**Kick-off: small motorized rotary stage**

A rental firm that hires out alignment benches to photonics labs needs a motorized rotary stage with a 60 mm round table. It turns chips and optics through a few degrees. We plan 600 a year. Units change hands often, get driven into their ends, and are serviced between hires.

**Motion**
- Payload 6 kg; at least ±5° of travel and 50°/s
- One full motor step turns the table 0.005° or less
- Repeatability ±0.005°; lost motion 0.02° at most
- Can be turned by hand with the power off

**Hard use**
- No damage when the motor stalls at an end of travel or against a blocked table
- Fixture screws are tightened on the table at up to 3 N·m
- The cord may be pulled with 30 N

**Size and fit**
- 140 × 90 mm at most without the cable plug; table top 40 mm at most above the mounting face; 0.8 kg at most
- Clear opening of at least 10 mm through table and base
- Mounts with M4 screws on a 50 mm square, driven from above with the table fitted
- Fixtures use M3 on a 32 mm square, and three M4 on a 50 mm circle, 90° apart

**Electrical**
- The firm's controllers are 24 V, for five-phase steppers of 0.72° and 0.75 A a phase
- One 12-pin HR10A push-pull connector carries everything
- A limit signal at each end; a broken sensor lead must read as a limit

**Use and service**
- Clean, dry indoor labs
- Greasing and resetting the limits must not need the table out

This is a premium product: accuracy and a long hire life come before cost, but special tooling must earn its keep.

We have the usual instrument maker's shop for cutting, grinding, sheet work and printing, with suppliers for castings, mouldings, extrusions, heat treatment, plating, springs and electronics.

---

## Ten degrees, finely divided

The motor's full step is 0.72° and the table may move 0.005°, so the reduction must be at least 144:1. Lost motion of 0.02° is only 0.009 mm at a radius of 27 mm, so no sliding clearance may remain in the drive.

| Drive | At the brief's limits | Result |
|---|---|---|
| Motor directly on the table | 0.72° a full step | Far too coarse |
| Worm and wheel | 144 teeth on a 50 mm wheel is module 0.35; ±5° wears the same four teeth; 0.01 mm of play gives 0.023° | Rejected |
| Ball screw pushing an arm | Lead 1 mm gives 0.002 mm a step; the arm must exceed 23 mm | Chosen |

A 2 mm lead on the same arm would give 0.0085° a step, so the lead is 1 mm. The arm could be a separate lever, but the table already reaches 30 mm. I put the follower's pin in the table itself, at 27 mm. That gives 0.0042° a step and 170:1, with no joint between arm and table. The price is a thin wall outside the pin's hole: 1 mm, and 0.85 mm where the rim's index line is cut.

Angle follows arcsin(travel / 27). At 5.5° a straight-line conversion is wrong by 0.008°, so the controller must use the arcsine. Travel of ±5.5° takes ±2.6 mm, or ±2.6 screw turns.

## Keeping the follower on its flank

A 624 ball bearing on the pin runs in a fork on the carriage. A fork needs clearance: here 0.1 mm, which alone would be 0.2° of play. Something must hold the follower against one flank.

- A spring from table to base would change length by 5.2 mm over the travel, and its force would load the screw.
- A plunger in the carriage travels with the pin. Its force hardly changes and does not load the screw.

I choose the plunger. It pushes the pin's tail below the bearing, so the preload also takes up the clearance of the follower's balls. The spring gives 11.4 N/mm × 2 mm = 23 N, or 0.62 N·m at the table. Machined faces set its length; there is nothing to adjust.

A 6 kg payload with a 30 mm radius of gyration, brought to 64°/s in 20 ms, needs 0.0054 kg·m² × 56 rad/s² = 0.30 N·m, so contact holds. Tightening a fixture screw exceeds the preload. The table then yields 0.2° clockwise, meets the fork's other flank and springs back.

## What a stall does

Holding torque of 0.05 N·m on a 1 mm lead gives about 280 N at 90% efficiency, or 7.6 N·m at the table. There is no torque limiter, so the whole path must bear this:

- **Follower:** 280 N plus the preload is 303 N, against 490 N static.
- **Pin:** the worst direction is against the backstop. (256 N × 5.5 mm + 24 N × 16.7 mm) / 6.38 mm³ = 284 MPa in hardened 420 steel, which yields above 1,000 MPa; that covers the 0.2 mm root too. Its hole is not safe yet: the 0.02 mm press puts a 1 mm aluminium ring at about 280 MPa, and 6061-T6 yields at 276 MPa. A lighter press, perhaps with a thicker wall, must be worked out, stall load included.
- **Guide:** the follower is 9.2 mm above and 8 mm behind the screw. Two blocks 13 mm apart each take 280 × (9.2 + 8) / 13 = 370 N, and the preload adds about 20 N. They are rated 440 N static. This is the thinnest margin.
- **Screw bearings:** a matched 4 × 12 × 4 angular contact pair takes 1,100 N axially. A full-speed hit on a stop is estimated at 600 N, still to be tested.
- **Ball nut:** it carries the same loads, but I have no static rating for it. The supplier must state one; below 600 N, the screw must be larger.
- **Blocked table at speed:** the rotor's blow then passes through the guide, which reaches its rating at (440 − 20) × 13 / 17.2 = 317 N along the screw, and through the follower, which reaches its own at 490 − 23 = 467 N. The 600 N estimated at a stop would overload both, though this path is softer. The blow must be worked out; whichever of the two it overloads must be stronger, which may cost a larger pocket.

Stops act at ±3.2 mm (6.8°), both on the screw's axis so that they do not twist the slide. A rib on the carriage meets the body's wall at one end; the ball nut meets the bearing cap at the other.

## A hollow, stiff table bearing

The opening calls for a hollow spindle, bored 12 mm. Deep-groove bearings would need springing to lose their clearance. A matched 7804 angular contact pair (20 × 32 × 7), back to back, comes with preload and resists tilting. Its two spacers are ground together to preserve that preload. Threaded rings clamp both bearing pairs, because a fixed cover would leave gaps when a pair is up to 0.24 mm narrow.

These bearings must take grease with the table in. A swing of ±5.5° is too small to spread it from one point: the balls go round about half as far as the table, 0.6 mm to either side. So a 1.5 mm hole runs from the rear wall to the outer spacer, where a groove feeds twelve holes. They are 2π × 13 / 12 = 6.8 mm apart at the balls, so no ball is more than 3.4 mm from one.

## Hanging the motor low

The 28 mm motor sits with its axis 14.3 mm up, 0.3 mm clear of the mounting face. Three posts leave a 10 mm gap for the coupling, and the missing fourth post lets a key reach its clamp. Accelerating rotor and payload in 20 ms needs roughly 0.01 N·m of the motor's 0.05. Its torque at 1,800 rpm must be tested. A knob on the rear shaft turns the screw by hand.

## Limits and leads

One notch in a flag under the table lets two light beams through. At 6° to either side one beam goes dark, so a dead lead will also read as tripped, once the board has its missing parts. No cable moves. Five motor leads and one sensor cable run to a connector box beside the motor.

## Pieces at 600 a year

Casting tools would save little, since bores, seats and threads would still be machined.

| Pieces | Material | Process and what it asks |
|---|---|---|
| Body, bearing block, motor plate | 6061-T6 | Milled, anodised; corners suit the cutter, bores masked |
| Table, knob, sensor spacers | 6061-T6 | Turned, anodised; table and knob also milled |
| Spindle and its locknut | C45 | Turned, blackened; spindle seat ground, with wheel run-outs |
| Bearing rings and spacers, screw collar and locknut, posts | 303 | Turned from bar or tube; outer spacer grooved and cross-drilled; spacers and collar ground to length |
| Follower pin | 420 | Turned, hardened, ground |
| Carriage | 16MnCr5 | Milled; fork case-hardened and ground |
| Preload pad | O1 | Turned, hardened, face ground |
| Preload spring | Spring steel | Coiled |
| Drive and bottom covers | DC01 | Laser-cut, drive cover bent; blackened |
| Connector box and cover | DC01 | Laser-cut, bent, zinc-plated |
| Flag; sensor hood | 304; 430 | Laser-cut; hood bent and blackened |
| Sensor board | FR4 | Etched and soldered |

Motor, ball screw, guide, bearings, coupling, connectors and screws are bought.

## Building and servicing it

Table bearings go in from below. The slide drops into its pocket and is screwed through the front wall. Screw, bearings and block enter from the side as a unit, and keys reach the nut's screws through the left wall. The table then drops in: the pin's coned tail finds its hole and pushes the plunger back. Covers, sensors, motor and connector follow.

A hole in the left wall admits grease to follower and fork, and one in the rear wall to the table bearings. Two screws free the drive cover above the slide.

## Check against the brief

The model that follows does not yet contain the changes called for here and under the stall; the blow on guide and follower, the pin's press, the ball nut's rating, the sensor board's missing parts and the buyer's answer on the fourth bolt hold up its release.

| Target | Verdict |
|---|---|
| 60 mm table, 6 kg | Size met; stiffness under load to be tested |
| ±5° | Met: ±5.5° |
| 50°/s | 64°/s at 1,800 rpm; motor torque to be tested |
| 0.005° a step | Met: 0.0043° at the ends |
| Repeatability, lost motion | To be tested |
| Hand turning | Met: knob |
| Stall | Within ratings by calculation at holding torque, except the pin's hole and the ball nut, still open; guide margin slim, end hit with payload to be tested; missed for a table blocked at speed until that blow is worked out |
| 3 N·m on the table | Met with holding current: 111 N along the screw, against 280 N |
| 30 N on the cord | Straight out: met narrowly, upper box lug at 125 MPa against DC01's design yield of 140 MPa; sideways pull and connector latch to be tested |
| 140 × 90 mm, 40 mm high | Met: 124.7 × 79, 35 |
| 0.8 kg | Met: 0.7 kg |
| 10 mm opening | Met: 12 mm |
| M4 mounting | Missed at one corner; a fourth bolt would cut into the bore for the bearing block. Moving the screw forward would make room but load the guide more: will the buyer accept three? Those are driven from above, 1.4 mm clear of the table's rim |
| Fixture holes | Met; screws may go 6 mm deep at most, or they can jam the table |
| Controller, connector, fail-safe limits | Controller and connector met; limits missed, as the board is fed 24 V and the sensors take 5 V. The board must get a 5 V regulator, and transistors that let the sensors switch the limit lines' 24 V; their room and heat have to be worked out, as a linear regulator alone may give off 19 V × 25 mA = 0.48 W |
| Service with the table in | Met for slide, follower and limits, though the connector box comes off to reach the front limit screw. The table bearings are greased through the rear wall; spread and dose must be tested, as too much adds drag |
| Long hire life | Not shown: follower, fork and table bearings rock over short arcs, which can wear their tracks. The buyer must name the hours, and an endurance run must prove them |
| Cost | Not costed |

I accept three more weaknesses. The stops have no buffer. There are no seals, which suits only clean labs. Without a brake or encoder, the angle depends on holding current, and after a stall the controller must find a limit again.

design.py (build123d, millimetres) builds the pieces and their assembly, and ends with product, the parts list, where each made piece names the folder of its shop programs. Its other words: bodies: what moves as one, the first standing still; joins: how the copies of a body hold; joints: a tree, each at 0 in the pose drawn; stops: copies that meet at the end of a range; loops: pins that close a linkage; couples: gears, screws, belts and cables; followers: pushed along until they touch; springs: their two ends; cables: drawn only; order: each copy with the way it comes from, and how far; show: about six seconds of the product at work; along: threaded on before the wire is fixed; in_place: wound, tied or threaded where it sits; carries: the load of its use; yearly: how many are made in a year; spec: the ratings, loads, sizes and flows of such a product; drives: what moves each axis; tools: tool points with their payload; unit: two parts of one bought reducer or screw; tolerances: datums, sizes and fits that matter, by piece. Part 1 of 2:

FILE: design.py
"""Sine-motion rotary stage with a 60 mm table.

A five-phase stepper turns a 6 x 1 ball screw. The nut moves a carriage on a miniature rail, and the carriage
pushes a ball bearing on a pin under the table's rim: angle = arcsin(travel / ARM).
"""
import math

from build123d import *


# ---- Threads and edges
PITCH = {1.6: 0.35, 2: 0.4, 2.5: 0.45, 3: 0.5, 4: 0.7}
CLEAR = {1.6: 1.8, 2: 2.2, 2.5: 2.9}
FINE_PITCH = 0.5
EDGE, LEAD_IN, MOUTH = 0.3, 0.5, 0.2
PILOT_PLAY = 0.02  # comes off every spigot
# Each bearing pair is clamped by a threaded ring, whose spare thread takes up the pair's width tolerance (0 to -0.24)
RING_T, RING_NOSE, RING_SPARE, RING_PLAY = 3.5, 1, 0.4, 0.4
TAP_SHORT = RING_NOSE - RING_SPARE  # from the bearing's face to the end of the thread
SPANNER_D, SPANNER_DEPTH = 1.6, 1.6  # holes for pin spanners
PLUG_GRIP = 0.04  # the crimp plugs hold by friction
DRILL_ANGLE = 140
M25_HEAD_BORE, M25_HEAD_DEPTH = 4.8, 2.7

# ---- Axes
SWING = 5.5  # travel to each side of centre
TRIP = 6  # the limit sensors switch here
POSE = SWING
ARM = 27  # table axis to follower: 0.0042 degrees a full step
DRIVE_Y, DRIVE_Z = -35, 14.3  # axis of motor and ball screw; the motor hangs clear of the mounting face
STROKE = 3.2  # carriage, from centre to each hard stop (6.8 degrees)
SHIFT = ARM * math.sin(math.radians(POSE))
STALL = 280  # N along the screw from the motor's 0.05 N m; bearings, follower, pin and guide bear it at a stop or with the table blocked

# ---- Body
BODY_W, BODY_H, BODY_FRONT, BODY_REAR, BODY_CORNER = 60, 28, -49, 30, 0.5
SIDE = BODY_W / 2
BOLT_SQUARE, BOLT_D, BOLT_HEAD_D, BOLT_SEAT_Z = 50, 4.5, 8, 20.5  # M4 bolts on the 50 mm grid of 60 mm stages
BOLTS = [(sx * BOLT_SQUARE / 2, sy * BOLT_SQUARE / 2) for sx, sy in ((-1, -1), (-1, 1), (1, 1))]
STEP_X, STEP_Y, STEP_Z, STEP_R, STEP_CORNER = 20, -23.5, 25, 4, 1.3  # room for the flag's screws
POCKET_W, POCKET_FRONT, POCKET_REAR, POCKET_FLOOR, POCKET_R = 33, -46.5, -19.8, 11.5, 2.2
WELL_FRONT, WELL_REAR, WELL_FLOOR, WELL_R = -44, -22.5, 7, 3.5  # room for the carriage and the ball nut
LEDGE = 0.5  # shoulder under the rail
CORNER_RELIEF_X, CORNER_RELIEF_DEPTH = 14, 0.5  # the pocket's front corners are relieved, so that the rail lies flat on the wall
CORNER_RELIEFS = [(x, POCKET_FRONT - CORNER_RELIEF_DEPTH + POCKET_R) for x in (-CORNER_RELIEF_X, CORNER_RELIEF_X)]
SIDE_TAP_Y, SIDE_TAP_Z, SIDE_TAP_DEPTH = 15, 14, 6  # two M4 in the left wall
ACCESS_D, GREASE_AT = 4.2, (1.5, 9.7)  # in the left wall: two key holes for the nut's screws, and one to grease follower and fork
SHORT_TAP, MID_TAP, LONG_TAP = 4.5, 5.5, 6.5  # thread depths

# ---- Table bearings: a 7804 pair, back to back; both spacers are ground together, which keeps the pair's preload
MAIN_BORE, MAIN_OD, MAIN_W, MAIN_Z, MAIN_GAP = 20, 32, 7, 6, 2
MAIN_TOP = MAIN_Z + 2 * MAIN_W + MAIN_GAP
INNER_LAND, OUTER_LAND, SPACER_PLAY = 23, 29, 0.2  # abutment diameters
INNER_SPACER_OD, OUTER_SPACER_BORE = 25.7, 26.3  # the outer spacer centres the inner one until the spindle is in
GREASE_WAY_D, GROOVE_W, GROOVE_DEPTH, GROOVE_HOLES, GROOVE_HOLE_D = 1.5, 1, 0.6, 12, 0.8  # from the rear wall, round the outer spacer and through it
SHOULDER_T, HUB_ROOM_D = 1.2, 38
RETAINER_THREAD, RETAINER_RUN_OUT, RETAINER_PCD = 36, 1.4, 32.2
LID_OD, LID_T, LID_PCD, LID_ROOM_D, LID_ROOM_DEPTH = 51.6, 0.5, 47, 52, 2.3
LOCKNUT_OD, LOCKNUT_T, LOCKNUT_NOSE, SPANNER_PCD = 28, 3.3, 0.5, 24

# ---- Table and spindle
TABLE_D, TABLE_T, TABLE_Z, CENTRE_BORE = 60, 6, 29, 12
GRID, OUTER_PCD = 16, 50  # eight M3 on a 32 mm square, three M4 on a 50 mm circle
HUB_D, HUB_T, PILOT_D, PILOT_H, PILOT_DEPTH = 37, 1.5, 16, 2, 2.2
FLANGE_D, FLANGE_T, FLANGE_PCD, FLANGE_HEAD_DEPTH = 36, 3.9, 28.5, 2.6
RELIEF_W, RELIEF_DEPTH = 1, 0.4
SEAT_FROM = LOCKNUT_T + RELIEF_W / 2  # the run-out reaches under the lower ring, so that the nut never meets the seat
FLANGE_TOP = TABLE_Z - HUB_T
MARK_DEPTH = 0.15  # the line on the rim that is read against the cover's centre mark

# ---- Follower: a 624 bearing (490 N static) on a hardened pin, whose ground spigot is pressed into a reamed hole in the table
PIN_HOLE_D = 4  # H6, for a p6 spigot
PIN_PRESS, PIN_GRIP, PIN_ROOT, PIN_COLLAR_D, PIN_LAND = 0.02, 5, 0.2, 6, 0.8
FOLLOWER_BORE, FOLLOWER_OD, FOLLOWER_W, FOLLOWER_Z = 4, 13, 5, 23.5
TAIL_D, TAIL_L, TAIL_CONE, TAIL_TIP_D = 3.8, 11.2, 1.5, 1.6  # below the bearing: it pilots the table in and takes the preload
PIN_CLIP, PAD_CLIP, CLIP_PLAY = (3.2, 7, 0.6), (1.9, 4.5, 0.5), 0.05  # DIN 6799: groove, outside, thickness
PIN_DROP = TABLE_Z - FOLLOWER_Z - FOLLOWER_W / 2

# ---- Linear guide, size 3 (two MGN3C blocks, each with two M1.6, 1.3 deep); the rail's five screws come through the front wall
RAIL_Z, RAIL_PITCH, RAIL_SCREWS, RAIL_HEAD_D, RAIL_HEAD_DEPTH = 17, 5, 5, 3.2, 1.6
RAIL_L, RAIL_W, RAIL_H = 31, 3, 2.6
GUIDE_L, GUIDE_W, GUIDE_H, GUIDE_UNDER, GUIDE_PITCH = 11.3, 8, 4, 1, 3.5
GUIDE_SPAN = 13  # the blocks take the follower's moment as a couple: at a stall 370 N each, against 440 N static
RAIL_XS = [(k - (RAIL_SCREWS - 1) / 2) * RAIL_PITCH for k in range(RAIL_SCREWS)]
GUIDE_XS, GUIDE_TAPS = (-GUIDE_SPAN / 2, GUIDE_SPAN / 2), (-GUIDE_PITCH / 2, GUIDE_PITCH / 2)
GUIDE_SCREWS = [x + tap for x in GUIDE_XS for tap in GUIDE_TAPS]

# ---- Carriage, measured from the drive axis at mid-stroke
CARRIAGE_L, CARRIAGE_REAR, CARRIAGE_BOTTOM, CARRIAGE_TOP, DECK = 22, 11.5, -5.2, 12.4, 5.8
CARRIAGE_FRONT = POCKET_FRONT + GUIDE_H - DRIVE_Y
GUIDE_V = RAIL_Z - DRIVE_Z
LIP, GUIDE_PLAY = 1, 0.1  # the blocks lie in a channel, whose lips catch them in an overload
GUIDE_HEAD_D, GUIDE_FLOOR, GUIDE_SCREW_L, LOW_HEAD = 3, 1.3, 2.5, (2.8, 0.5)
FORK_PLAY, FORK_LEAD, ROOT_R = 0.1, 0.6, 0.5  # the follower rolls on the jaw; an overload the other way meets the backstop after 0.1
JAW, BACKSTOP = FOLLOWER_OD / 2, -FOLLOWER_OD / 2 - FORK_PLAY
NUT_SEAT, NUT_ROOM, SCREW_ROOM_D, SCREW_ROOM_DEPTH = 6.8, 11.4, 6.6, 11.6
NUT_SCREWS = [(-3.5, 4), (3.5, 4)]
RIB_W, RIB_END = 2.4, STROKE - POCKET_W / 2  # the left hard stop, on the screw's axis
TAIL_ROOM_D, TAIL_ROOM_U = 4.8, 8.1

# ---- Preload: a sprung plunger in the carriage pushes the pin's tail, so that its force passes through the follower's balls
PAD_AT, PAD_ROOM_D, STEM_HOLE = (8.4, -2), 4.4, 2.7
PAD_D, PAD_T, STEM_D, STEM_END = 4.25, 1.8, 2.5, 0.8
PAD_LIFT = 0.3  # without the pin it comes out this far, until its clip meets the carriage
SPRING_WIRE, SPRING_OD, SPRING_COILS, SPRING_FREE, SPRING_FITTED = 0.7, 4.2, 5, 8, 6
SPRING_SEAT = -TAIL_D / 2 - PAD_T - SPRING_FITTED  # machined faces fix the spring's length; nothing is adjusted
PAD_GROOVE = (CARRIAGE_L - TAIL_D) / 2 + PAD_LIFT
PRELOAD = 81500 * SPRING_WIRE**4 / (8 * (SPRING_OD - SPRING_WIRE) ** 3 * SPRING_COILS) * (SPRING_FREE - SPRING_FITTED)  # 23 N

# ---- Ball screw and its fixed end
SCREW_D, SCREW_LEAD, SCREW_START, SCREW_TAIL_D, SCREW_BALL = 6, 1, -1, 3, 0.8
SCREW_AF, SCREW_FLATS = 5, 2.5  # spanner flats on the free end hold the screw while its locknut is tightened
NUT_W, NUT_H, NUT_L, NUT_CORNER = 11, 13, 11, 1.2
RIGHT_STOP = NUT_SEAT + NUT_L + STROKE  # the nut meets the bearing cap
# A matched angular contact pair, face to face, with its preload ground in: inner and outer rings are both clamped solid
END_BORE, END_OD, END_W, END_LAND, END_LIP_D, END_LIP = 4, 12, 4, 6.2, 10, 0.8
END_STACK = 2 * END_W
COLLAR_BORE, COLLAR_L = 4.1, 1.5
SPIGOT_D, CHAMBER_D = 18, 13
CAP_THREAD, CAP_RUN_OUT, CAP_BORE, CAP_PCD, CAP_RECESS, CAP_PROUD = 14, 0.8, 7, 10.2, 0.5, 0.3
END_NUT_AF, END_NUT_L, END_NUT_NOSE = 8, 5, 0.8
END_SET_AT = (END_NUT_L + END_NUT_NOSE) / 2
END_X = RIGHT_STOP + RING_T
SPIGOT_L = SIDE - RIGHT_STOP - CAP_PROUD
CHAMBER_FLOOR = END_X + END_STACK + END_LIP - SIDE

# ---- Bearing block, posts and motor plate, across the drive axis
FRAME, FRAME_CORNER = 28, 0.9
BLOCK_T, GAP, PLATE_T, PLATE_EAR = 8, 10, 8, 7
KEY_HOLE_D, KEY_HOLE_AT = 3.3, 5  # reaches the locknut's set screw
BLOCK_SCREWS = [(u, v) for u in (-7.5, 7.5) for v in (-10.5, 10.5)]
POSTS = [(-10.5, 6), (-10.5, -6), (10.5, -6)]  # the fourth corner stays open for the coupling's key
POST_D, POST_BORE, POST_SEAT = 5, 2.7, 1
PLATE_BORE, PLATE_HEAD_D, PLATE_HEAD_DEPTH = 14, 5, 4.5
NOTCH_W, NOTCH_U, NOTCH_V = 4, 16.5, -5.5  # way for the sensor cable
PLATE_X = SIDE + BLOCK_T + GAP
MOTOR_X = PLATE_X + PLATE_T

# ---- Motor (28 mm frame: M2.5 on a 23 mm square, 22 mm pilot, 5 mm shaft), coupling and knob
MOTOR_SQUARE, MOTOR_PILOT_D, MOTOR_PILOT_H, MOTOR_SEAT, SHAFT_D = 23, 22, 1.5, 2, 5
FRONT_CAP, STACK, REAR_CAP, TIE_NOTCH, TIE_NOTCH_DEPTH = 7, 17.5, 7.5, 5, 2
TIE_SCREW_L, TIE_SCREW_HEAD = 35, (4.5, 1.7)  # JIS B 1111 pan heads; they run on into the motor plate
MOTOR_L = FRONT_CAP + STACK + REAR_CAP
SHAFT_FRONT, SHAFT_REAR, SHAFT_FLAT = 8, 6, 0.5
ROTOR_D, STATOR_YOKE_D, WINDING_ROOM, POLES = 15.8, 24, 3, 10
OUTLET_L, OUTLET_OUT, OUTLET_H, LEAD_PITCH, LEAD_PLUG_OUT = 6.5, 5, 13, 1.5, 4
COUPLING_D, COUPLING_L, COUPLING_X, COUPLING_HUB, COUPLING_SLIT, COUPLING_TURN = 12, 14, 39, 4.2, 0.4, 131
CLAMP_OFFSET, CLAMP_SEAT = 3.8, 1.2
KNOB_D, KNOB_L, KNOB_GAP, KNOB_END, KNOB_FLUTES, FLUTE_D, FLUTE_DEPTH = 12.4, 6, 0.7, 1, 36, 1, 0.25
KNOB_SCREW_AT, KNOB_NECK = 3.1, 1.2
FLUTES_PCD = KNOB_D + FLUTE_D - 2 * FLUTE_DEPTH

# ---- Drive cover
COVER_W, COVER_T, COVER_R, COVER_RISE, COVER_STEP_Y, COVER_REAR, COVER_ARC, COVER_CORNER = 40, 0.7, 0.4, 2.3, -43, -26.5, 30.5, 1
COVER_FRONT = BODY_FRONT + EDGE
COVER_SCREWS = [(-17.5, -46.5), (17.5, -46.5)]
INDEX_FROM, INDEX_L, INDEX_W, INDEX_DEPTH = -31.2, 2.5, 0.2, 0.3

# ---- Limit sensors: both beams pass through one window of the flag, so that dark means tripped
FLAG_T, FLAG_IN, FLAG_OUT, FLAG_HALF_ANGLE, FLAG_REAR, FLAG_R = 0.8, 24.5, 35, 27, 14.6, 0.5
WINDOW_X, WINDOW_FRONT, WINDOW_REAR = 30.7, -1.7, 12
FLAG_SCREWS = [(26.5, -7), (26.5, 7)]
SENSOR_SCREW_Y, SENSOR_SCREW_Z = 11.5, 16
SPACER_D, LONG_SPACER, SHORT_SPACER = 5, 6.5, 2.3
BOARD_L, BOARD_T, BOARD_BELOW, BOARD_ABOVE, BOARD_HOLE, BOARD_R = 30, 1, 3.4, 15.1, 2.7, 1
BOARD_SLOT = 3.7  # the board slides 0.5 each way to centre the limits
HOOD_L, HOOD_T, HOOD_W, HOOD_TOP, HOOD_BOTTOM, HOOD_CORNER = 30, 0.8, 8.8, 32.2, 12.5, 1
GATE_L, GATE_W, GATE_H, GATE_SLOT, GATE_SLOT_DEPTH, BEAM_H = 5, 4, 4, 2, 3, 3.2
SOCKET_W, SOCKET_L, SOCKET_H, SOCKET_PLUG_OUT = 6, 4.25, 2.9, 2  # JST SH, four ways
SOCKET_Y = 0.8 - BOARD_BELOW  # its mouth, on the board
BOARD_X = SIDE + LONG_SPACER + BOARD_T
HOOD_X = BOARD_X + SHORT_SPACER
BEAM_X = SIDE + LONG_SPACER - BEAM_H
GATES = [(-(edge / math.cos(math.radians(TRIP)) + way * BEAM_X * math.tan(math.radians(TRIP))), TABLE_Z - FLAG_T / 2 - SENSOR_SCREW_Z)
         for edge, way in ((WINDOW_FRONT, 1), (WINDOW_REAR, -1))]  # on the board

# ---- Connector box, measured from the receptacle's axis (HR10A-10R: 11.1 mm panel hole with a flat at 10.3, M11 x 0.75)
PLUG_Y, PLUG_Z, PANEL_HOLE = -6.2, 18, 11.1
PANEL_FLAT, RECEPTACLE_FLAT = 10.3, 10.15  # across the flat that keeps the receptacle from turning
BOX_T, BOX_R, BOX_FRONT, BOX_REAR, BOX_TOP, BOX_DEPTH, BOX_GAP = 1.2, 0.6, -7.6, 8, 10.3, 14.8, 0.3  # the roof clears an 18 mm socket
BOX_BOTTOM = 0.6 - PLUG_Z
BOX_BEND = BOX_T + BOX_R
BOX_COVER_T = 0.8  # rear and end wall are a cover, which goes on after the nut is tight and the leads are soldered
TAB_W, TAB_L = 6, 13  # the cover is screwed to a tab low on the rear
TAB_SCREWS = [(BOX_BOTTOM + BOX_BEND + TAB_W / 2, z) for z in (-4.3, -10.3)]
LUG_END, LUG_SPAN, LUG_GAP, LUG_RELIEF, LUG_R = -14, 27.4, 6.5, 1.2, 1  # the motor's leads pass through the gap
STANDOFFS, STANDOFF_L, STANDOFF_AF, STANDOFF_STUD = [(17.5, 11), (17.5, -11)], 8, 5, 5
PANEL_X = MOTOR_X + STANDOFF_L
LUG_HOLES = [(DRIVE_Y + u - PLUG_Y, DRIVE_Z + v - PLUG_Z) for u, v in STANDOFFS]
RECEPTACLE_THREAD, RECEPTACLE_FLANGE, BARREL_D, BARREL_L, LATCH_AT = 11, 1.5, 9.5, 7, 3
CUP_D, CUP_CIRCLE, CUP_FROM, CUP_L = 0.8, 3, 6.3, 2.5
PLUG_D, PLUG_SMOOTH, PLUG_SLEEVE, PLUG_NECK_D, PLUG_NECK = 14.7, 5.8, 13.3, 13.5, 3.2
BOOT_L, BOOT_TAPER, BOOT_END_D, CORD_D = 14, 20, 8.4, 7
PLUG_X = PANEL_X + BOX_T + RECEPTACLE_FLANGE + 0.5
SENSOR_CABLE_D, LEAD_D, TIE_W, TIE_T, TIE_X = 1.8, 0.9, 2.5, 0.7, 43.2

UP = (Align.CENTER, Align.CENTER, Align.MIN)
DOWN = (Align.CENTER, Align.CENTER, Align.MAX)
FLIP = Rot(180, 0, 0)


def ring_of(pcd, count, start=0):
    """Places on a bolt circle."""
    return [(pcd / 2 * math.cos(a), pcd / 2 * math.sin(a)) for a in (math.radians(start + 360 * k / count) for k in range(count))]


RETAINER_HOLES = ring_of(RETAINER_PCD, 4, 45)
LID_SCREWS = ring_of(LID_PCD, 3, 90)
FLANGE_SCREWS = ring_of(FLANGE_PCD, 4, 45)
CAP_HOLES = ring_of(CAP_PCD, 2)
SPANNER_HOLES = ring_of(SPANNER_PCD, 4)
TABLE_M3 = [(i * GRID, j * GRID) for j in (-1, 0, 1) for i in (-1, 0, 1) if i or j]
TABLE_M4 = ring_of(OUTER_PCD, 4)[:3]
MOTOR_SCREWS = [(i * MOTOR_SQUARE / 2, j * MOTOR_SQUARE / 2) for i in (-1, 1) for j in (-1, 1)]
SENSOR_SCREWS = [(-SENSOR_SCREW_Y, 0), (SENSOR_SCREW_Y, 0)]


# ---- Features, cut at the builder's current locations along their -Z
def bore(d, depth, lead=0):
    Cylinder(d / 2, depth, align=DOWN, mode=Mode.SUBTRACT)
    if lead:
        Cone(d / 2, d / 2 + lead, lead, align=DOWN, mode=Mode.SUBTRACT)


def drill_point(d):
    return d / 2 / math.tan(math.radians(DRILL_ANGLE / 2))


def drilled(d, depth):
    bore(d, depth)
    with Locations((0, 0, -depth)):
        Cone(0, d / 2, drill_point(d), align=DOWN, mode=Mode.SUBTRACT)


def core_depth(size, depth):
    return depth + 2 * PITCH[size]


def tapped(size, depth):
    drilled(size - PITCH[size], core_depth(size, depth))
    bore(size, depth)


def ring_seat(thread, run_out, to_bearing, outside, stack):
    """Thread, run-out and bearing bore for a pair of bearings under a threaded ring."""
    core = to_bearing - TAP_SHORT + run_out
    bore(thread, core - run_out)
    bore(thread - FINE_PITCH, core)
    with Locations((0, 0, -core)):
        bore(outside, to_bearing + stack - core, EDGE)


def on(z, points, flip=False):
    """Locations in a face at height z; flipped for the face that looks down."""
    return Locations(*[Pos(x, y, z) * (FLIP if flip else Location()) for x, y in points])


def facing(way, points):
    """Locations at 3D points in a face that looks along way."""
    return Locations(*[Plane(p, z_dir=way).location for p in points])


def half_section(points):
    with BuildSketch(Plane.XZ) as section:
        Polygon(*points, align=None)
    return section.sketch


def folded(plane, middle, thickness, radius):
    """The section of a bent sheet, from the corners of its middle line and its inside radius."""
    with BuildSketch(plane) as section:
        with BuildLine():
            FilletPolyline(*middle, radius=radius + thickness / 2)
        trace(line_width=thickness)
    return section.sketch


def ends(part, axis=Axis.Z):
    """The outer edges of the two end faces."""
    faces = part.faces().filter_by(axis).sort_by(axis)
    return faces[0].outer_wire().edges() + faces[-1].outer_wire().edges()


def bush(inside, outside, length, edge=0):
    with BuildPart() as piece:
        Cylinder(outside / 2, length, align=UP)
        Hole(inside / 2)
        if edge:
            chamfer(piece.edges().filter_by(GeomType.CIRCLE), edge)
    return piece.part


def holed_disc(inside, outside, thickness, holes, hole_d):
    with BuildPart() as piece:
        with BuildSketch():
            Circle(outside / 2)
            Circle(inside / 2, mode=Mode.SUBTRACT)
            with Locations(*holes):
                Circle(hole_d / 2, mode=Mode.SUBTRACT)
        extrude(amount=thickness)
    return piece.part


def threaded_ring(thread, bearing_od, inside, holes, land=None):
    """z = 0 is the face with the spanner holes; the nose bears on the outer ring alone, recessed inside land."""
    with BuildPart() as ring:
        Cylinder(thread / 2, RING_T - RING_NOSE, align=UP)
        chamfer(ends(ring), EDGE)
        Cylinder((bearing_od - RING_PLAY) / 2, RING_T, align=UP)
        Hole(inside / 2)
        if land:
            with on(RING_T, [(0, 0)]):
                bore(land, CAP_RECESS)
        with on(0, holes, flip=True):
            drilled(SPANNER_D, SPANNER_DEPTH)
    return ring.part


def frame_outline(ear=0):
    """The motor's square with its corners cut, longer to the rear by ear."""
    with BuildSketch() as outline:
        with Locations((ear / 2, 0)):
            Rectangle(FRAME + ear, FRAME)
        chamfer(outline.vertices(), FRAME_CORNER)
    return outline.sketch


# ---- Made pieces
def make_body():
    with BuildPart() as body:
        with BuildSketch() as plan:
            with Locations((0, (BODY_FRONT + BODY_REAR) / 2)):
                Rectangle(BODY_W, BODY_REAR - BODY_FRONT)
            chamfer(plan.vertices(), BODY_CORNER)
        extrude(amount=BODY_H)
        chamfer(ends(body), EDGE)
        with BuildSketch(Plane.XY.offset(STEP_Z)):
            with Locations((STEP_X, STEP_Y)):
                RectangleRounded(BODY_W, 2 * BODY_W, STEP_R, align=Align.MIN)
            with Locations((STEP_X, BODY_REAR)):
                RegularPolygon(STEP_CORNER, 4)
        extrude(amount=BODY_H, mode=Mode.SUBTRACT)
        # drive pocket, with the rail's ledge along its front wall; its left wall is a hard stop
        for front, rear, floor, radius in (
                (POCKET_FRONT, POCKET_REAR, RAIL_Z - RAIL_W / 2, POCKET_R), (POCKET_FRONT + LEDGE, POCKET_REAR, POCKET_FLOOR, POCKET_R), (WELL_FRONT, WELL_REAR, WELL_FLOOR, WELL_R)):
            with BuildSketch(Plane.XY.offset(floor)):
                with Locations((0, (front + rear) / 2)):
                    RectangleRounded(POCKET_W, rear - front, radius)
            extrude(amount=BODY_H, mode=Mode.SUBTRACT)
        with on(BODY_H, CORNER_RELIEFS):
            bore(2 * POCKET_R, BODY_H - POCKET_FLOOR)
        # bearing bore, entered from below
        with on(0, [(0, 0)], flip=True):
            bore(LID_ROOM_D, LID_ROOM_DEPTH, EDGE)
            bore(OUTER_LAND, BODY_H)
        with on(LID_ROOM_DEPTH, [(0, 0)], flip=True):
            ring_seat(RETAINER_THREAD, RETAINER_RUN_OUT, MAIN_Z - LID_ROOM_DEPTH, MAIN_OD, MAIN_TOP - MAIN_Z)
        with on(LID_ROOM_DEPTH, LID_SCREWS, flip=True):
            tapped(2, SHORT_TAP)
        # top
        with on(BODY_H, [(0, 0)]):
            bore(HUB_ROOM_D, BODY_H - MAIN_TOP - SHOULDER_T)
        with on(BODY_H, BOLTS):
            CounterBoreHole(BOLT_D / 2, BOLT_HEAD_D / 2, BODY_H - BOLT_SEAT_Z)
        with on(BODY_H, COVER_SCREWS):
            tapped(2, SHORT_TAP)
        # motor side
        with facing((1, 0, 0), [(SIDE, DRIVE_Y, DRIVE_Z)]):
            bore(SPIGOT_D, SIDE - POCKET_W / 2 + LEAD_IN, LEAD_IN)
        with facing((1, 0, 0), [(SIDE, DRIVE_Y + u, DRIVE_Z + v) for u, v in BLOCK_SCREWS]):
            tapped(2.5, MID_TAP)
        with facing((1, 0, 0), [(SIDE, y, SENSOR_SCREW_Z) for y, _ in SENSOR_SCREWS]):
            tapped(2.5, LONG_TAP)
        # left wall
        with facing((-1, 0, 0), [(-SIDE, DRIVE_Y + u, DRIVE_Z + v) for u, v in (*NUT_SCREWS, GREASE_AT)]):
            bore(ACCESS_D, SIDE - POCKET_W / 2 + 1)
        with facing((-1, 0, 0), [(-SIDE, y, SIDE_TAP_Z) for y in (-SIDE_TAP_Y, SIDE_TAP_Y)]):
            tapped(4, SIDE_TAP_DEPTH)
            bore(4, EDGE, EDGE)
        # front wall
        with facing((0, -1, 0), [(x, BODY_FRONT, RAIL_Z) for x in RAIL_XS]):
            bore(CLEAR[1.6], POCKET_FRONT - BODY_FRONT + 1)
            bore(RAIL_HEAD_D, RAIL_HEAD_DEPTH)
        # rear wall: grease for the table bearings
        with facing((0, 1, 0), [(0, BODY_REAR, MAIN_Z + MAIN_W + MAIN_GAP / 2)]):
            bore(GREASE_WAY_D, BODY_REAR - MAIN_OD / 2 + 1, EDGE)
    return body.part


def make_table():
    """The table is also the sine arm: the follower's pin sits in its rim."""
    with BuildPart() as table:
        Cylinder(TABLE_D / 2, TABLE_T, align=UP)
        chamfer(ends(table), EDGE)
        Cylinder(HUB_D / 2, HUB_T, align=DOWN)
        with on(TABLE_T, [(0, 0)]):
            bore(CENTRE_BORE, TABLE_T + HUB_T, EDGE)
        with on(-HUB_T, [(0, 0)], flip=True):
            bore(PILOT_D, PILOT_DEPTH, EDGE)
        with on(-HUB_T, FLANGE_SCREWS, flip=True):
            tapped(2.5, MID_TAP)
        for size, places in ((3, TABLE_M3), (4, TABLE_M4), (2, FLAG_SCREWS)):
            with on(TABLE_T, places):
                bore(size, TABLE_T + HUB_T, MOUTH)
        for z, flip in ((TABLE_T, False), (0, True)):
            with on(z, [(0, -ARM)], flip):
                bore(PIN_HOLE_D, TABLE_T, MOUTH)
        with BuildSketch():
            with Locations((0, -TABLE_D / 2)):
                RegularPolygon(MARK_DEPTH, 4)
        extrude(amount=TABLE_T, mode=Mode.SUBTRACT)
    return table.part


def make_spindle():
    """Hollow spindle, from its threaded end up."""
    foot = MAIN_Z - LOCKNUT_T
    shoulder, top = MAIN_TOP - foot, FLANGE_TOP - foot
    r, pilot = MAIN_BORE / 2, (PILOT_D - PILOT_PLAY) / 2
    with BuildPart() as spindle:
        revolve(half_section([
            (0, 0), (r - LEAD_IN, 0), (r, LEAD_IN), (r, shoulder), (INNER_LAND / 2, shoulder), (INNER_LAND / 2, top - FLANGE_T),
            (FLANGE_D / 2, top - FLANGE_T), (FLANGE_D / 2, top), (pilot, top), (pilot, top + PILOT_H - EDGE), (pilot - EDGE, top + PILOT_H),
            (0, top + PILOT_H)]), Axis.Z)
        for end in (SEAT_FROM, shoulder):  # run-outs for the thread and for the grinding wheel
            revolve(half_section([(r - RELIEF_DEPTH, end - RELIEF_W), (r + 1, end - RELIEF_W), (r + 1, end), (r - RELIEF_DEPTH, end)]), Axis.Z, mode=Mode.SUBTRACT)
        Hole(CENTRE_BORE / 2)
        with on(top - FLANGE_T, FLANGE_SCREWS, flip=True):
            bore(CLEAR[2.5], FLANGE_T)
            bore(M25_HEAD_BORE, FLANGE_HEAD_DEPTH)
    return spindle.part


def make_spindle_locknut():
    """M20 x 0.5, for a pin spanner."""
    with BuildPart() as nut:
        Cylinder(LOCKNUT_OD / 2, LOCKNUT_T - LOCKNUT_NOSE, align=UP)
        Cylinder(INNER_LAND / 2, LOCKNUT_T, align=UP)
        Hole(MAIN_BORE / 2)
        with on(0, SPANNER_HOLES, flip=True):
            drilled(SPANNER_D, SPANNER_DEPTH)
    return nut.part


def make_inner_spacer():
    return bush(MAIN_BORE + SPACER_PLAY, INNER_SPACER_OD, MAIN_GAP, EDGE)


def make_outer_spacer():
    """Its groove and holes lead grease to both bearings."""
    ring = bush(OUTER_SPACER_BORE, MAIN_OD - SPACER_PLAY, MAIN_GAP, EDGE)
    r, middle = (MAIN_OD - SPACER_PLAY) / 2, MAIN_GAP / 2
    low, high = middle - GROOVE_W / 2, middle + GROOVE_W / 2
    with BuildPart() as spacer:
        add(ring)
        revolve(half_section([(r - GROOVE_DEPTH, low), (r + 1, low), (r + 1, high), (r - GROOVE_DEPTH, high)]), Axis.Z, mode=Mode.SUBTRACT)
        for x, y in ring_of(2, GROOVE_HOLES):
            with facing((x, y, 0), [(r * x, r * y, middle)]):
                bore(GROOVE_HOLE_D, r / 2)
    return spacer.part


def make_ring_retainer():
    """M36 x 0.5."""
    return threaded_ring(RETAINER_THREAD, MAIN_OD, OUTER_LAND, RETAINER_HOLES)


def make_bottom_cover():
    return holed_disc(CENTRE_BORE, LID_OD, LID_T, LID_SCREWS, CLEAR[2])


def make_follower_pin():
    """z = 0 is the collar's face that bears on the table's underside; the journal is ground to a light press."""
    spigot, collar, journal, tail = (PIN_HOLE_D + PIN_PRESS) / 2, PIN_COLLAR_D / 2, FOLLOWER_BORE / 2, TAIL_D / 2
    neck, groove = PIN_CLIP[0] / 2, -PIN_DROP - FOLLOWER_W
    land, tip = groove - PIN_CLIP[2] - CLIP_PLAY, groove - TAIL_L
    with BuildPart() as pin:
        revolve(half_section([
            (0, PIN_GRIP), (spigot - MOUTH, PIN_GRIP), (spigot, PIN_GRIP - EDGE), (spigot, 0), (collar, 0), (collar, -PIN_DROP), (journal, -PIN_DROP),
            (journal, groove), (neck, groove), (neck, land), (journal, land), (journal, land - PIN_LAND), (tail, land - PIN_LAND - EDGE),
            (tail, tip + TAIL_CONE), (TAIL_TIP_D / 2, tip), (0, tip)]), Axis.Z)
        roots = pin.edges().filter_by(GeomType.CIRCLE).filter_by_position(Axis.Z, -PIN_DROP, 0)
        fillet([edge for edge in roots if edge.radius < collar - EDGE], PIN_ROOT)
    return pin.part


def make_carriage():
    """Joins the ball nut to both guide blocks, and carries the hard fork that drives the follower."""
    half, front = CARRIAGE_L / 2, CARRIAGE_FRONT - LIP
    with BuildPart() as carriage:
        with BuildSketch(Plane.XY.offset(CARRIAGE_BOTTOM)) as plan:
            with Locations((0, front)):
                Rectangle(CARRIAGE_L, CARRIAGE_REAR - front, align=(Align.CENTER, Align.MIN))
            with Locations((RIB_END, 0)):
                Rectangle(half, RIB_W, align=(Align.MIN, Align.CENTER))
            with Locations((NUT_SEAT, 0)):
                RectangleRounded(half, NUT_ROOM, ROOT_R, align=(Align.MIN, Align.CENTER), mode=Mode.SUBTRACT)
            fillet(plan.vertices().group_by(Axis.X)[1].filter_by_position(Axis.Y, -RIB_W, RIB_W), ROOT_R)
        extrude(amount=CARRIAGE_TOP - CARRIAGE_BOTTOM)
        with BuildSketch(Plane.YZ):  # the blocks' channel
            with Locations((CARRIAGE_FRONT, GUIDE_V)):
                Rectangle(2 * LIP, GUIDE_W + GUIDE_PLAY, align=(Align.MAX, Align.CENTER))
        extrude(amount=CARRIAGE_L, both=True, mode=Mode.SUBTRACT)
        with BuildPart(mode=Mode.SUBTRACT) as deck:  # the follower swings over it, between the fork's flanks
            with BuildSketch(Plane.XY.offset(DECK)):
                Rectangle(2 * CARRIAGE_L, NUT_ROOM)
                with Locations((BACKSTOP, 0)):
                    Rectangle(JAW - BACKSTOP, 2 * CARRIAGE_REAR, align=Align.MIN)
            extrude(amount=CARRIAGE_TOP)
            fillet(deck.edges().group_by(Axis.Z)[0], ROOT_R)
        flank_tops = carriage.edges().filter_by(Axis.Y).group_by(Axis.Z)[-1].filter_by_position(Axis.X, BACKSTOP - EDGE, JAW + EDGE)
        chamfer(flank_tops, FORK_LEAD)
        with on(DECK, [(0, TAIL_ROOM_U)]):
            bore(TAIL_ROOM_D, DECK - CARRIAGE_BOTTOM, EDGE)
        with facing((1, 0, 0), [(NUT_SEAT, 0, 0)]):
            drilled(SCREW_ROOM_D, SCREW_ROOM_DEPTH)
        with facing((1, 0, 0), [(NUT_SEAT, u, v) for u, v in NUT_SCREWS]):
            bore(CLEAR[2], CARRIAGE_L)
        with facing((1, 0, 0), [(half, *PAD_AT)]):
            bore(PAD_ROOM_D, half - SPRING_SEAT)
            bore(STEM_HOLE, CARRIAGE_L)
        with facing((0, 1, 0), [(x, CARRIAGE_REAR, GUIDE_V) for x in GUIDE_SCREWS]):
            bore(CLEAR[1.6], CARRIAGE_REAR - CARRIAGE_FRONT)
            bore(GUIDE_HEAD_D, CARRIAGE_REAR - CARRIAGE_FRONT - GUIDE_FLOOR)
    return carriage.part


def make_preload_pad():
    """A hardened plunger."""
    head, stem, neck, land = PAD_D / 2, STEM_D / 2, PAD_CLIP[0] / 2, PAD_GROOVE + PAD_CLIP[2] + CLIP_PLAY
    with BuildPart() as pad:
        revolve(half_section([
            (0, 0), (head - EDGE, 0), (head, EDGE), (head, PAD_T), (stem, PAD_T), (stem, PAD_GROOVE), (neck, PAD_GROOVE), (neck, land), (stem, land),
            (stem, land + STEM_END - EDGE), (stem - EDGE, land + STEM_END), (0, land + STEM_END)]), Axis.Z)
    return pad.part


def make_preload_spring():
    return bush(SPRING_OD - 2 * SPRING_WIRE, SPRING_OD, SPRING_FITTED)


def make_drive_cover():
    """A stepped sheet, in the body's plan; z = 0 lies on the body."""
    low, high, top = COVER_T / 2, COVER_RISE + COVER_T / 2, COVER_RISE + COVER_T
    with BuildPart() as cover:
        section = folded(Plane.YZ, [(COVER_FRONT, low), (COVER_STEP_Y, low), (COVER_STEP_Y, high), (COVER_REAR, high)], COVER_T, COVER_R)
        extrude(section, COVER_W / 2, both=True)
        uprights = cover.edges().filter_by(Axis.Z).group_by(Axis.Y)
        fillet(uprights[0] + uprights[-1], COVER_CORNER)
        Hole(COVER_ARC)
        with on(COVER_T, COVER_SCREWS):
            Hole(CLEAR[2] / 2)
        with on(top, [(0, INDEX_FROM - INDEX_L / 2)]):  # centre mark
            Box(INDEX_W, INDEX_L, INDEX_DEPTH, align=DOWN, mode=Mode.SUBTRACT)
    return cover.part


def make_bearing_block():
    """z = 0 lies on the body's side; the spigot carries the screw's two bearings."""
    with BuildPart() as block:
        extrude(frame_outline(), BLOCK_T)
        chamfer(ends(block), EDGE)
        Cylinder((SPIGOT_D - PILOT_PLAY) / 2, SPIGOT_L, align=DOWN)
        chamfer(block.edges().group_by(Axis.Z)[0], EDGE)
        Hole(END_LIP_D / 2)
        with on(-SPIGOT_L, [(0, 0)], flip=True):
            ring_seat(CAP_THREAD, CAP_RUN_OUT, RING_T - CAP_PROUD, END_OD, END_STACK)
        with on(BLOCK_T, [(0, 0)]):
            bore(CHAMBER_D, BLOCK_T - CHAMBER_FLOOR, EDGE)
        with on(BLOCK_T, BLOCK_SCREWS):
            CounterBoreHole(CLEAR[2.5] / 2, M25_HEAD_BORE / 2, M25_HEAD_DEPTH)
        with on(BLOCK_T, POSTS):
            bore(POST_D, POST_SEAT, EDGE)
            Hole(2.5 / 2)
        with facing((-1, 0, 0), [(-FRAME / 2, 0, KEY_HOLE_AT)]):
            bore(KEY_HOLE_D, FRAME / 2)
    return block.part


def make_bearing_cap():
    """M14 x 0.5."""
    return threaded_ring(CAP_THREAD, END_OD, CAP_BORE, CAP_HOLES, END_LIP_D)


def make_screw_collar():
    return bush(COLLAR_BORE, END_LAND, COLLAR_L)


def make_screw_locknut():
    """M4 x 0.5."""
    with BuildPart() as nut:
        with BuildSketch(Plane.XY.offset(END_NUT_NOSE)):
            RegularPolygon(END_NUT_AF / 2, 6, major_radius=False)
        extrude(amount=END_NUT_L - END_NUT_NOSE)
        Cylinder(END_LAND / 2, END_NUT_NOSE, align=UP)
        Hole(END_BORE / 2)
        with facing((0, -1, 0), [(0, -END_NUT_AF / 2, END_SET_AT)]):
            bore(2, END_NUT_AF / 2)
    return nut.part


def make_post():
    with BuildPart() as post:
        Cylinder((POST_D - PILOT_PLAY) / 2, GAP + 2 * POST_SEAT, align=UP)
        chamfer(ends(post), EDGE)
        Hole(POST_BORE / 2)
    return post.part


def make_motor_plate():
    """z = 0 faces the posts; the ear at the rear carries the connector box."""
    with BuildPart() as plate:
        extrude(frame_outline(PLATE_EAR), PLATE_T)
        chamfer(ends(plate), EDGE)
        with BuildSketch():
            SlotCenterPoint((NOTCH_U + PLATE_EAR, NOTCH_V), (NOTCH_U, NOTCH_V), NOTCH_W)
        extrude(amount=PLATE_T, mode=Mode.SUBTRACT)
        Hole(PLATE_BORE / 2)
        with on(PLATE_T, [(0, 0)]):
            bore(MOTOR_PILOT_D, MOTOR_SEAT, EDGE)
        with on(PLATE_T, POSTS):
            CounterBoreHole(CLEAR[2.5] / 2, PLATE_HEAD_D / 2, PLATE_HEAD_DEPTH)
        with on(0, POSTS, flip=True):
            bore(POST_D, POST_SEAT, EDGE)
        with on(PLATE_T, MOTOR_SCREWS + STANDOFFS):
            Hole(2.5 / 2)
    return plate.part


def make_knob():
    r, neck = KNOB_D / 2, KNOB_D / 2 - LEAD_IN
    with BuildPart() as knob:
        revolve(half_section([(0, 0), (neck, 0), (neck, KNOB_NECK), (r, KNOB_NECK), (r, KNOB_L - KNOB_END), (r - KNOB_END, KNOB_L), (0, KNOB_L)]), Axis.Z)
        with PolarLocations(FLUTES_PCD / 2, KNOB_FLUTES):
            Hole(FLUTE_D / 2)
        with on(0, [(0, 0)], flip=True):
            bore(SHAFT_D, KNOB_L, EDGE)
        with facing((0, -1, 0), [(0, -r, KNOB_SCREW_AT)]):
            bore(2.5, r)
    return knob.part


def make_flag():
    """In the table's plan."""
    reach = math.tan(math.radians(FLAG_HALF_ANGLE)) * 2 * FLAG_OUT
    with BuildPart() as flag:
        with BuildSketch():
            Circle(FLAG_OUT)
            Circle(FLAG_IN, mode=Mode.SUBTRACT)
            Polygon((0, 0), (2 * FLAG_OUT, -reach), (2 * FLAG_OUT, reach), align=None, mode=Mode.INTERSECT)
            with Locations((0, FLAG_REAR)):
                Rectangle(FLAG_OUT, FLAG_OUT, align=Align.MIN, mode=Mode.SUBTRACT)
            with Locations((WINDOW_X, WINDOW_FRONT)):
                RectangleRounded(FLAG_OUT, WINDOW_REAR - WINDOW_FRONT, FLAG_R, align=Align.MIN, mode=Mode.SUBTRACT)
            with Locations(*FLAG_SCREWS):
                Circle(CLEAR[2] / 2, mode=Mode.SUBTRACT)
        extrude(amount=FLAG_T)
    return flag.part


def make_sensor_hood():
    """A bent sheet; z = 0 is the inside of its wall, the origin midway between the screws."""
    wall, top, bottom = HOOD_T / 2, HOOD_TOP - HOOD_T / 2 - SENSOR_SCREW_Z, HOOD_BOTTOM - SENSOR_SCREW_Z
    with BuildPart() as hood:
        extrude(folded(Plane.YZ, [(bottom, wall), (top, wall), (top, HOOD_T - HOOD_W)], HOOD_T, HOOD_T), HOOD_L / 2, both=True)
        fillet(hood.edges().filter_by(Axis.Z).group_by(Axis.Y)[0] + hood.edges().filter_by(Axis.Y).group_by(Axis.Z)[0], HOOD_CORNER)
        with on(0, SENSOR_SCREWS):
            Hole(CLEAR[2.5] / 2)
    return hood.part


def make_sensor_board():
    with BuildPart() as board:
        with BuildSketch():
            with Locations((0, (BOARD_ABOVE - BOARD_BELOW) / 2)):
                RectangleRounded(BOARD_L, BOARD_ABOVE + BOARD_BELOW, BOARD_R)
            with Locations(*SENSOR_SCREWS):
                SlotOverall(BOARD_SLOT, BOARD_HOLE, mode=Mode.SUBTRACT)
        extrude(amount=BOARD_T)
    return board.part


def make_long_spacer():
    return bush(POST_BORE, SPACER_D, LONG_SPACER)


def make_short_spacer():
    return bush(POST_BORE, SPACER_D, SHORT_SPACER)


def box_panel():
    """The flat of the connector box's panel, with its two lugs."""
    top, bottom, middle = BOX_TOP - BOX_BEND, BOX_BOTTOM + BOX_BEND, DRIVE_Z - PLUG_Z
    with BuildSketch() as panel:
        with Locations((LUG_END, middle + LUG_GAP / 2), (LUG_END, middle - LUG_SPAN / 2)):
            RectangleRounded(BOX_FRONT - LUG_END + LUG_R, (LUG_SPAN - LUG_GAP) / 2, LUG_R, align=Align.MIN)
        with Locations((BOX_FRONT, bottom)):
            Rectangle(BOX_REAR - BOX_GAP - BOX_FRONT, top - bottom, align=Align.MIN)
        with Locations((BOX_REAR - BOX_BEND, bottom)):  # where the tab's bend begins, and its relief
            Rectangle(BOX_BEND, TAB_W, align=Align.MIN, mode=Mode.SUBTRACT)
        with Locations((BOX_REAR - BOX_BEND - BOX_T / 2, bottom + TAB_W)):
            Rectangle(2 * BOX_BEND, LUG_RELIEF, align=Align.MIN, mode=Mode.SUBTRACT)
        for y, way, side in ((top, 1, Align.MIN), (bottom, -1, Align.MAX)):  # bend reliefs
            with Locations((BOX_FRONT, y - way * BOX_T / 2)):
                Rectangle(LUG_RELIEF, LUG_GAP, align=(Align.MAX, side), mode=Mode.SUBTRACT)
            with Locations((BOX_FRONT, y)):
                Rectangle(BOX_REAR, LUG_GAP, align=(Align.MIN, side), mode=Mode.SUBTRACT)
        with Locations(*LUG_HOLES):
            Circle(CLEAR[2.5] / 2, mode=Mode.SUBTRACT)
        with BuildSketch(mode=Mode.SUBTRACT):
            Circle(PANEL_HOLE / 2)
            with Locations((0, PANEL_HOLE / 2 - PANEL_FLAT)):
                Rectangle(PANEL_HOLE, PANEL_HOLE, align=(Align.CENTER, Align.MAX), mode=Mode.SUBTRACT)
    return panel.sketch


def make_connector_box():
    """One folded sheet. z = 0 is the inside of the panel; roof, floor and the cover's tab fold back from it."""
    t, rear, bottom = BOX_T, BOX_REAR - BOX_BEND, BOX_BOTTOM + BOX_BEND
    with BuildPart() as box:
        extrude(box_panel(), t)
        for edge, side in ((BOX_TOP - t / 2, BOX_REAR - BOX_GAP), (BOX_BOTTOM + t / 2, rear)):  # roof and floor
            middle = [(edge - math.copysign(BOX_BEND, edge), t / 2), (edge, t / 2), (edge, BOX_GAP - BOX_DEPTH)]
            extrude(folded(Plane.YZ.offset(BOX_FRONT), middle, t, BOX_R), side - BOX_FRONT, dir=(1, 0, 0))
        middle = [(rear - t, t / 2), (BOX_REAR - t / 2, t / 2), (BOX_REAR - t / 2, -TAB_L)]
        extrude(folded(Plane.XZ.offset(-bottom), middle, t, BOX_R), TAB_W, dir=(0, 1, 0))
        with facing((1, 0, 0), [(BOX_REAR, v, z) for v, z in TAB_SCREWS]):
            bore(2, t)
    return box.part


def make_connector_cover():
    """The box's rear and end wall, in the box's frame."""
    t, top, bottom = BOX_COVER_T, BOX_TOP - BOX_T, BOX_BOTTOM + BOX_GAP
    wall, end = BOX_REAR + t / 2, -BOX_DEPTH - t / 2
    with BuildPart() as cover:
        extrude(folded(Plane.XZ.offset(-bottom), [(wall, BOX_T), (wall, end), (BOX_FRONT, end)], t, BOX_R), top - bottom, dir=(0, 1, 0))
        with facing((1, 0, 0), [(BOX_REAR + t, v, z) for v, z in TAB_SCREWS]):
            bore(CLEAR[2], t)
    return cover.part


# ---- Bought pieces
CAP_HEAD = {1.6: (3, 1.5), 2: (3.8, 1.5), 2.5: (4.5, 2)}  # ISO 4762: head, key
PAN_HEAD = {2: (4, 1.6), 2.5: (5, 2.1)}  # ISO 7045: head, height


def socket(key, depth):
    with BuildSketch() as hexagon:
        RegularPolygon(key / 2, 6, major_radius=False)
    return extrude(hexagon.sketch, -depth, mode=Mode.PRIVATE)


def make_cap_screw(size, length, knurls=0):
    head, key = CAP_HEAD[size]
    recess = socket(key, 0.55 * size)
    with BuildPart() as screw:
        Cylinder(head / 2, size, align=UP)
        chamfer(screw.edges().group_by(Axis.Z)[-1], size / 15)
        if knurls:
            with BuildSketch():
                with PolarLocations(head / 2, knurls):
                    RegularPolygon(0.1, 4)
            extrude(amount=size, mode=Mode.SUBTRACT)
        Cylinder(size / 2, length, align=DOWN)
        with Locations((0, 0, size)):
            add(recess, mode=Mode.SUBTRACT)
    return screw.part


def make_pan_screw(size, length, small_head=None):
    head, height = small_head or PAN_HEAD[size]
    with BuildPart() as screw:
        Cylinder(head / 2, height, align=UP)
        fillet(screw.edges().group_by(Axis.Z)[-1], 0.6 * height)
        Cylinder(size / 2, length, align=DOWN)
        with Locations((0, 0, height)):
            for turn in (0, 90):
                Box(1.1 * size, size / 4, 1.2 * height, rotation=(0, 0, turn), mode=Mode.SUBTRACT)
    return screw.part


def make_set_screw(size, length):
    recess = socket(size / 2, 0.4 * size)
    with BuildPart() as screw:
        Cylinder(size / 2, length, align=DOWN)
        chamfer(screw.edges().group_by(Axis.Z)[0], size / 8)
        add(recess, mode=Mode.SUBTRACT)
    return screw.part


def make_clip(groove, outside, thickness):
    with BuildPart() as clip:
        with BuildSketch():
            Circle(outside / 2)
            Circle(groove / 2, mode=Mode.SUBTRACT)
            Rectangle(outside, 0.85 * groove, align=(Align.MIN, Align.CENTER), mode=Mode.SUBTRACT)
        extrude(amount=thickness)
    return clip.part


def make_inner_ring(inside, outside, width):
    with BuildPart() as ring:
        Cylinder((inside + 0.32 * (outside - inside)) / 2, width, align=UP)
        with Locations(Pos(0, 0, width), FLIP):
            bore(inside, width, MOUTH)
    return ring.part


def make_outer_ring(inside, outside, width):
    """Drawn with the room that the balls and cage take."""
    land, cage = outside - 0.3 * (outside - inside), inside + 0.32 * (outside - inside) + 0.1
    with BuildPart() as ring:
        Cylinder(outside / 2, width, align=UP)
        Hole(cage / 2)
        with Locations(Pos(0, 0, width), FLIP):
            bore(land, EDGE)
    return ring.part


def make_rail():
    """z = 0 lies on the wall."""
    with BuildPart() as rail:
        with BuildSketch(Plane.YZ):
            Rectangle(RAIL_W, RAIL_H, align=(Align.CENTER, Align.MIN))
            with Locations((-RAIL_W / 2, RAIL_H - 0.8), (RAIL_W / 2, RAIL_H - 0.8)):
                Circle(0.4, mode=Mode.SUBTRACT)
        extrude(amount=RAIL_L / 2, both=True)
        chamfer(rail.edges().filter_by(Axis.Y).group_by(Axis.Z)[0], LEAD_IN)
        with on(0, [(x, 0) for x in RAIL_XS]):
            Hole(1.6 / 2)
    return rail.part


def make_guide_block():
    with BuildPart() as block:
        with BuildSketch(Plane.YZ):
            with Locations((0, GUIDE_UNDER)):
                Rectangle(GUIDE_W, GUIDE_H - GUIDE_UNDER, align=(Align.CENTER, Align.MIN))
            Rectangle(RAIL_W + 0.06, RAIL_H + 0.05, align=(Align.CENTER, Align.MIN), mode=Mode.SUBTRACT)
            with Locations((-RAIL_W / 2, RAIL_H - 0.8), (RAIL_W / 2, RAIL_H - 0.8)):  # the two rows of balls
                Circle(0.37)
        extrude(amount=GUIDE_L / 2, both=True)
        with on(GUIDE_H, [(x, 0) for x in GUIDE_TAPS]):
            Hole(1.6 / 2)
    return block.part


def make_ball_screw():
    """z = 0 is the shoulder that the collar lies against."""
    thread = END_X - COLLAR_L - SCREW_START
    turn = Helix(SCREW_LEAD, SCREW_LEAD, SCREW_D / 2 + 0.1)
    with BuildPart() as track:
        with BuildSketch(Plane.XZ):
            with Locations((SCREW_D / 2 + 0.1, 0)):
                Circle(SCREW_BALL / 2)
        sweep(path=turn, is_frenet=True)
    with BuildPart() as screw:
        Cylinder(SCREW_D / 2, thread, align=DOWN)
        Cylinder(END_BORE / 2, SIDE + BLOCK_T - END_X + COLLAR_L, align=UP)
        Cylinder(SCREW_TAIL_D / 2, COUPLING_X + COUPLING_HUB - END_X + COLLAR_L, align=UP)
        chamfer(ends(screw), EDGE)
        with Locations((0, 0, -thread)), PolarLocations((SCREW_AF + SCREW_D) / 2, 2):
            Box(SCREW_D, SCREW_D, SCREW_FLATS, align=UP, mode=Mode.SUBTRACT)
        for k in range(math.ceil(SCREW_FLATS / SCREW_LEAD), int(thread / SCREW_LEAD) - 1):
            with Locations((0, 0, k * SCREW_LEAD - thread)):
                add(track.part, mode=Mode.SUBTRACT)
    return screw.part


def make_ball_nut():
    """Square nut, preloaded by oversize balls; z = 0 lies on the carriage."""
    with BuildPart() as nut:
        with BuildSketch() as square:
            Rectangle(NUT_W, NUT_H)
            chamfer(square.vertices(), NUT_CORNER)
        extrude(amount=NUT_L)
        chamfer(ends(nut), EDGE)
        Hole(SCREW_D / 2 + 0.03)
        with on(0, NUT_SCREWS, flip=True):
            bore(2, MID_TAP)
    return nut.part

def make_coupling():
    hub = COUPLING_HUB
    with BuildPart() as coupling:
        Cylinder(COUPLING_D / 2, COUPLING_L, align=UP)
        chamfer(ends(coupling), 0.2)
        Hole(SCREW_TAIL_D / 2)
        with on(COUPLING_L, [(0, 0)]):
            bore(SHAFT_D, COUPLING_L - hub)
        for k, side in enumerate((-60, 230, 50, -60)):  # flexure cuts
            with Locations(Pos(0, 0, hub + k * (COUPLING_L - 2 * hub) / 3) * Rot(0, 0, side) * Pos(0.25 * COUPLING_D, 0, 0)):
                Box(0.9 * COUPLING_D, 2 * COUPLING_D, COUPLING_SLIT, mode=Mode.SUBTRACT)
        for z in (hub / 2, COUPLING_L - hub / 2):  # the two clamps
            with Locations((COUPLING_D / 2, 0, z)):
                Box(COUPLING_D, COUPLING_SLIT, hub, mode=Mode.SUBTRACT)
            with facing((0, -1, 0), [(CLAMP_OFFSET, -CLAMP_SEAT, z)]):
                bore(1.6, COUPLING_D)
                bore(CLEAR[1.6], CLAMP_SEAT)
                Cylinder(1.6, COUPLING_D, align=UP, mode=Mode.SUBTRACT)
    return coupling.part


def motor_section(length):
    with BuildPart() as section:
        extrude(frame_outline(), length)
        with on(0, MOTOR_SCREWS):
            Hole(POST_BORE / 2)
    return section.part


def make_motor_front():
    section = motor_section(FRONT_CAP)
    with BuildPart() as cap:
        add(section)
        Cylinder((MOTOR_PILOT_D - PILOT_PLAY) / 2, MOTOR_PILOT_H, align=DOWN)
        with on(FRONT_CAP, [(0, 0)]):
            bore(STATOR_YOKE_D, WINDING_ROOM)
        Hole(SHAFT_D / 2 + 0.02)
    return cap.part


def make_motor_stator():
    section = motor_section(STACK)
    with BuildPart() as stator:
        add(section)
        Hole(ROTOR_D / 2 + 0.1)
        with PolarLocations((ROTOR_D + STATOR_YOKE_D) / 4 - 0.5, POLES):  # slots between the wound poles
            Box((STATOR_YOKE_D - ROTOR_D) / 2, 1, STACK, align=UP, mode=Mode.SUBTRACT)
    return stator.part


def make_motor_rear():
    section = motor_section(REAR_CAP)
    with BuildPart() as cap:
        add(section)
        with on(0, [(0, 0)], flip=True):
            bore(STATOR_YOKE_D, WINDING_ROOM)
        Hole(SHAFT_D / 2 + 0.02)
        with BuildSketch(Plane.XY.offset(REAR_CAP)):
            with GridLocations(FRAME, FRAME, 2, 2):
                RectangleRounded(2 * TIE_NOTCH, 2 * TIE_NOTCH, 2.5)
        extrude(amount=-TIE_NOTCH_DEPTH, mode=Mode.SUBTRACT)
    return cap.part


def make_motor_rotor():
    with BuildPart() as rotor:
        with Locations((0, 0, -SHAFT_FRONT)):
            Cylinder((SHAFT_D - 0.01) / 2, SHAFT_FRONT + MOTOR_L + SHAFT_REAR, align=UP)
        chamfer(ends(rotor), EDGE)
        with Locations((0, 0, FRONT_CAP)):
            Cylinder(ROTOR_D / 2, STACK, align=UP)
        with Locations((0, SHAFT_FLAT - SHAFT_D, MOTOR_L + KNOB_GAP)):
            Box(SHAFT_D, SHAFT_D, SHAFT_REAR, align=UP, mode=Mode.SUBTRACT)
    return rotor.part


def make_motor_socket():
    """On the rear cap's side; its mouth, at z = 0, looks toward the motor plate."""
    with BuildPart() as outlet:
        Box(OUTLET_OUT, OUTLET_H, OUTLET_L, align=(Align.MIN, Align.CENTER, Align.MIN))
        chamfer(outlet.edges().filter_by(Axis.Z).group_by(Axis.X)[-1], LEAD_IN)
        with Locations((2, 0, 0)):
            Box(3, 6 * LEAD_PITCH, 3, align=UP, mode=Mode.SUBTRACT)
    return outlet.part


def make_motor_plug():
    with BuildPart() as plug:
        with Locations((2, 0, -LEAD_PLUG_OUT)):
            Box(3, 6 * LEAD_PITCH + PLUG_GRIP, LEAD_PLUG_OUT + 3, align=UP)
            Box(3, 7 * LEAD_PITCH, 1, align=UP)
    return plug.part


def make_interrupter():
    with BuildPart() as gate:
        Box(GATE_W, GATE_L, GATE_H, align=UP)
        with Locations((0, 0, GATE_H)):
            Box(GATE_W, GATE_SLOT, GATE_SLOT_DEPTH, align=DOWN, mode=Mode.SUBTRACT)
    return gate.part


def make_sensor_socket():
    """Its mouth is at y = 0 and looks along -y."""
    corner = (Align.CENTER, Align.MIN, Align.MIN)
    with BuildPart() as shell:
        Box(SOCKET_W, SOCKET_L, SOCKET_H, align=corner)
        with Locations((0, 0, 0.5)):
            Box(SOCKET_W - 1, 3, SOCKET_H - 1, align=corner, mode=Mode.SUBTRACT)
    return shell.part


def make_sensor_plug():
    corner = (Align.CENTER, Align.MIN, Align.MIN)
    with BuildPart() as plug:
        with Locations((0, -SOCKET_PLUG_OUT, 0.5)):
            Box(SOCKET_W - 1 + PLUG_GRIP, SOCKET_PLUG_OUT + 3, SOCKET_H - 1, align=corner)
            Box(SOCKET_W + 1, 1, SOCKET_H - 1, align=corner)
    return plug.part


def make_standoff():
    with BuildPart() as standoff:
        with BuildSketch():
            RegularPolygon(STANDOFF_AF / 2, 6, major_radius=False, rotation=30)
        extrude(amount=STANDOFF_L)
        Cylinder(2.5 / 2, STANDOFF_STUD, align=DOWN)
        with on(STANDOFF_L, [(0, 0)]):
            bore(2.5, MID_TAP)
    return standoff.part


CUPS = ring_of(2 * CUP_CIRCLE, 9, 100) + ring_of(0.75 * CUP_CIRCLE, 3)
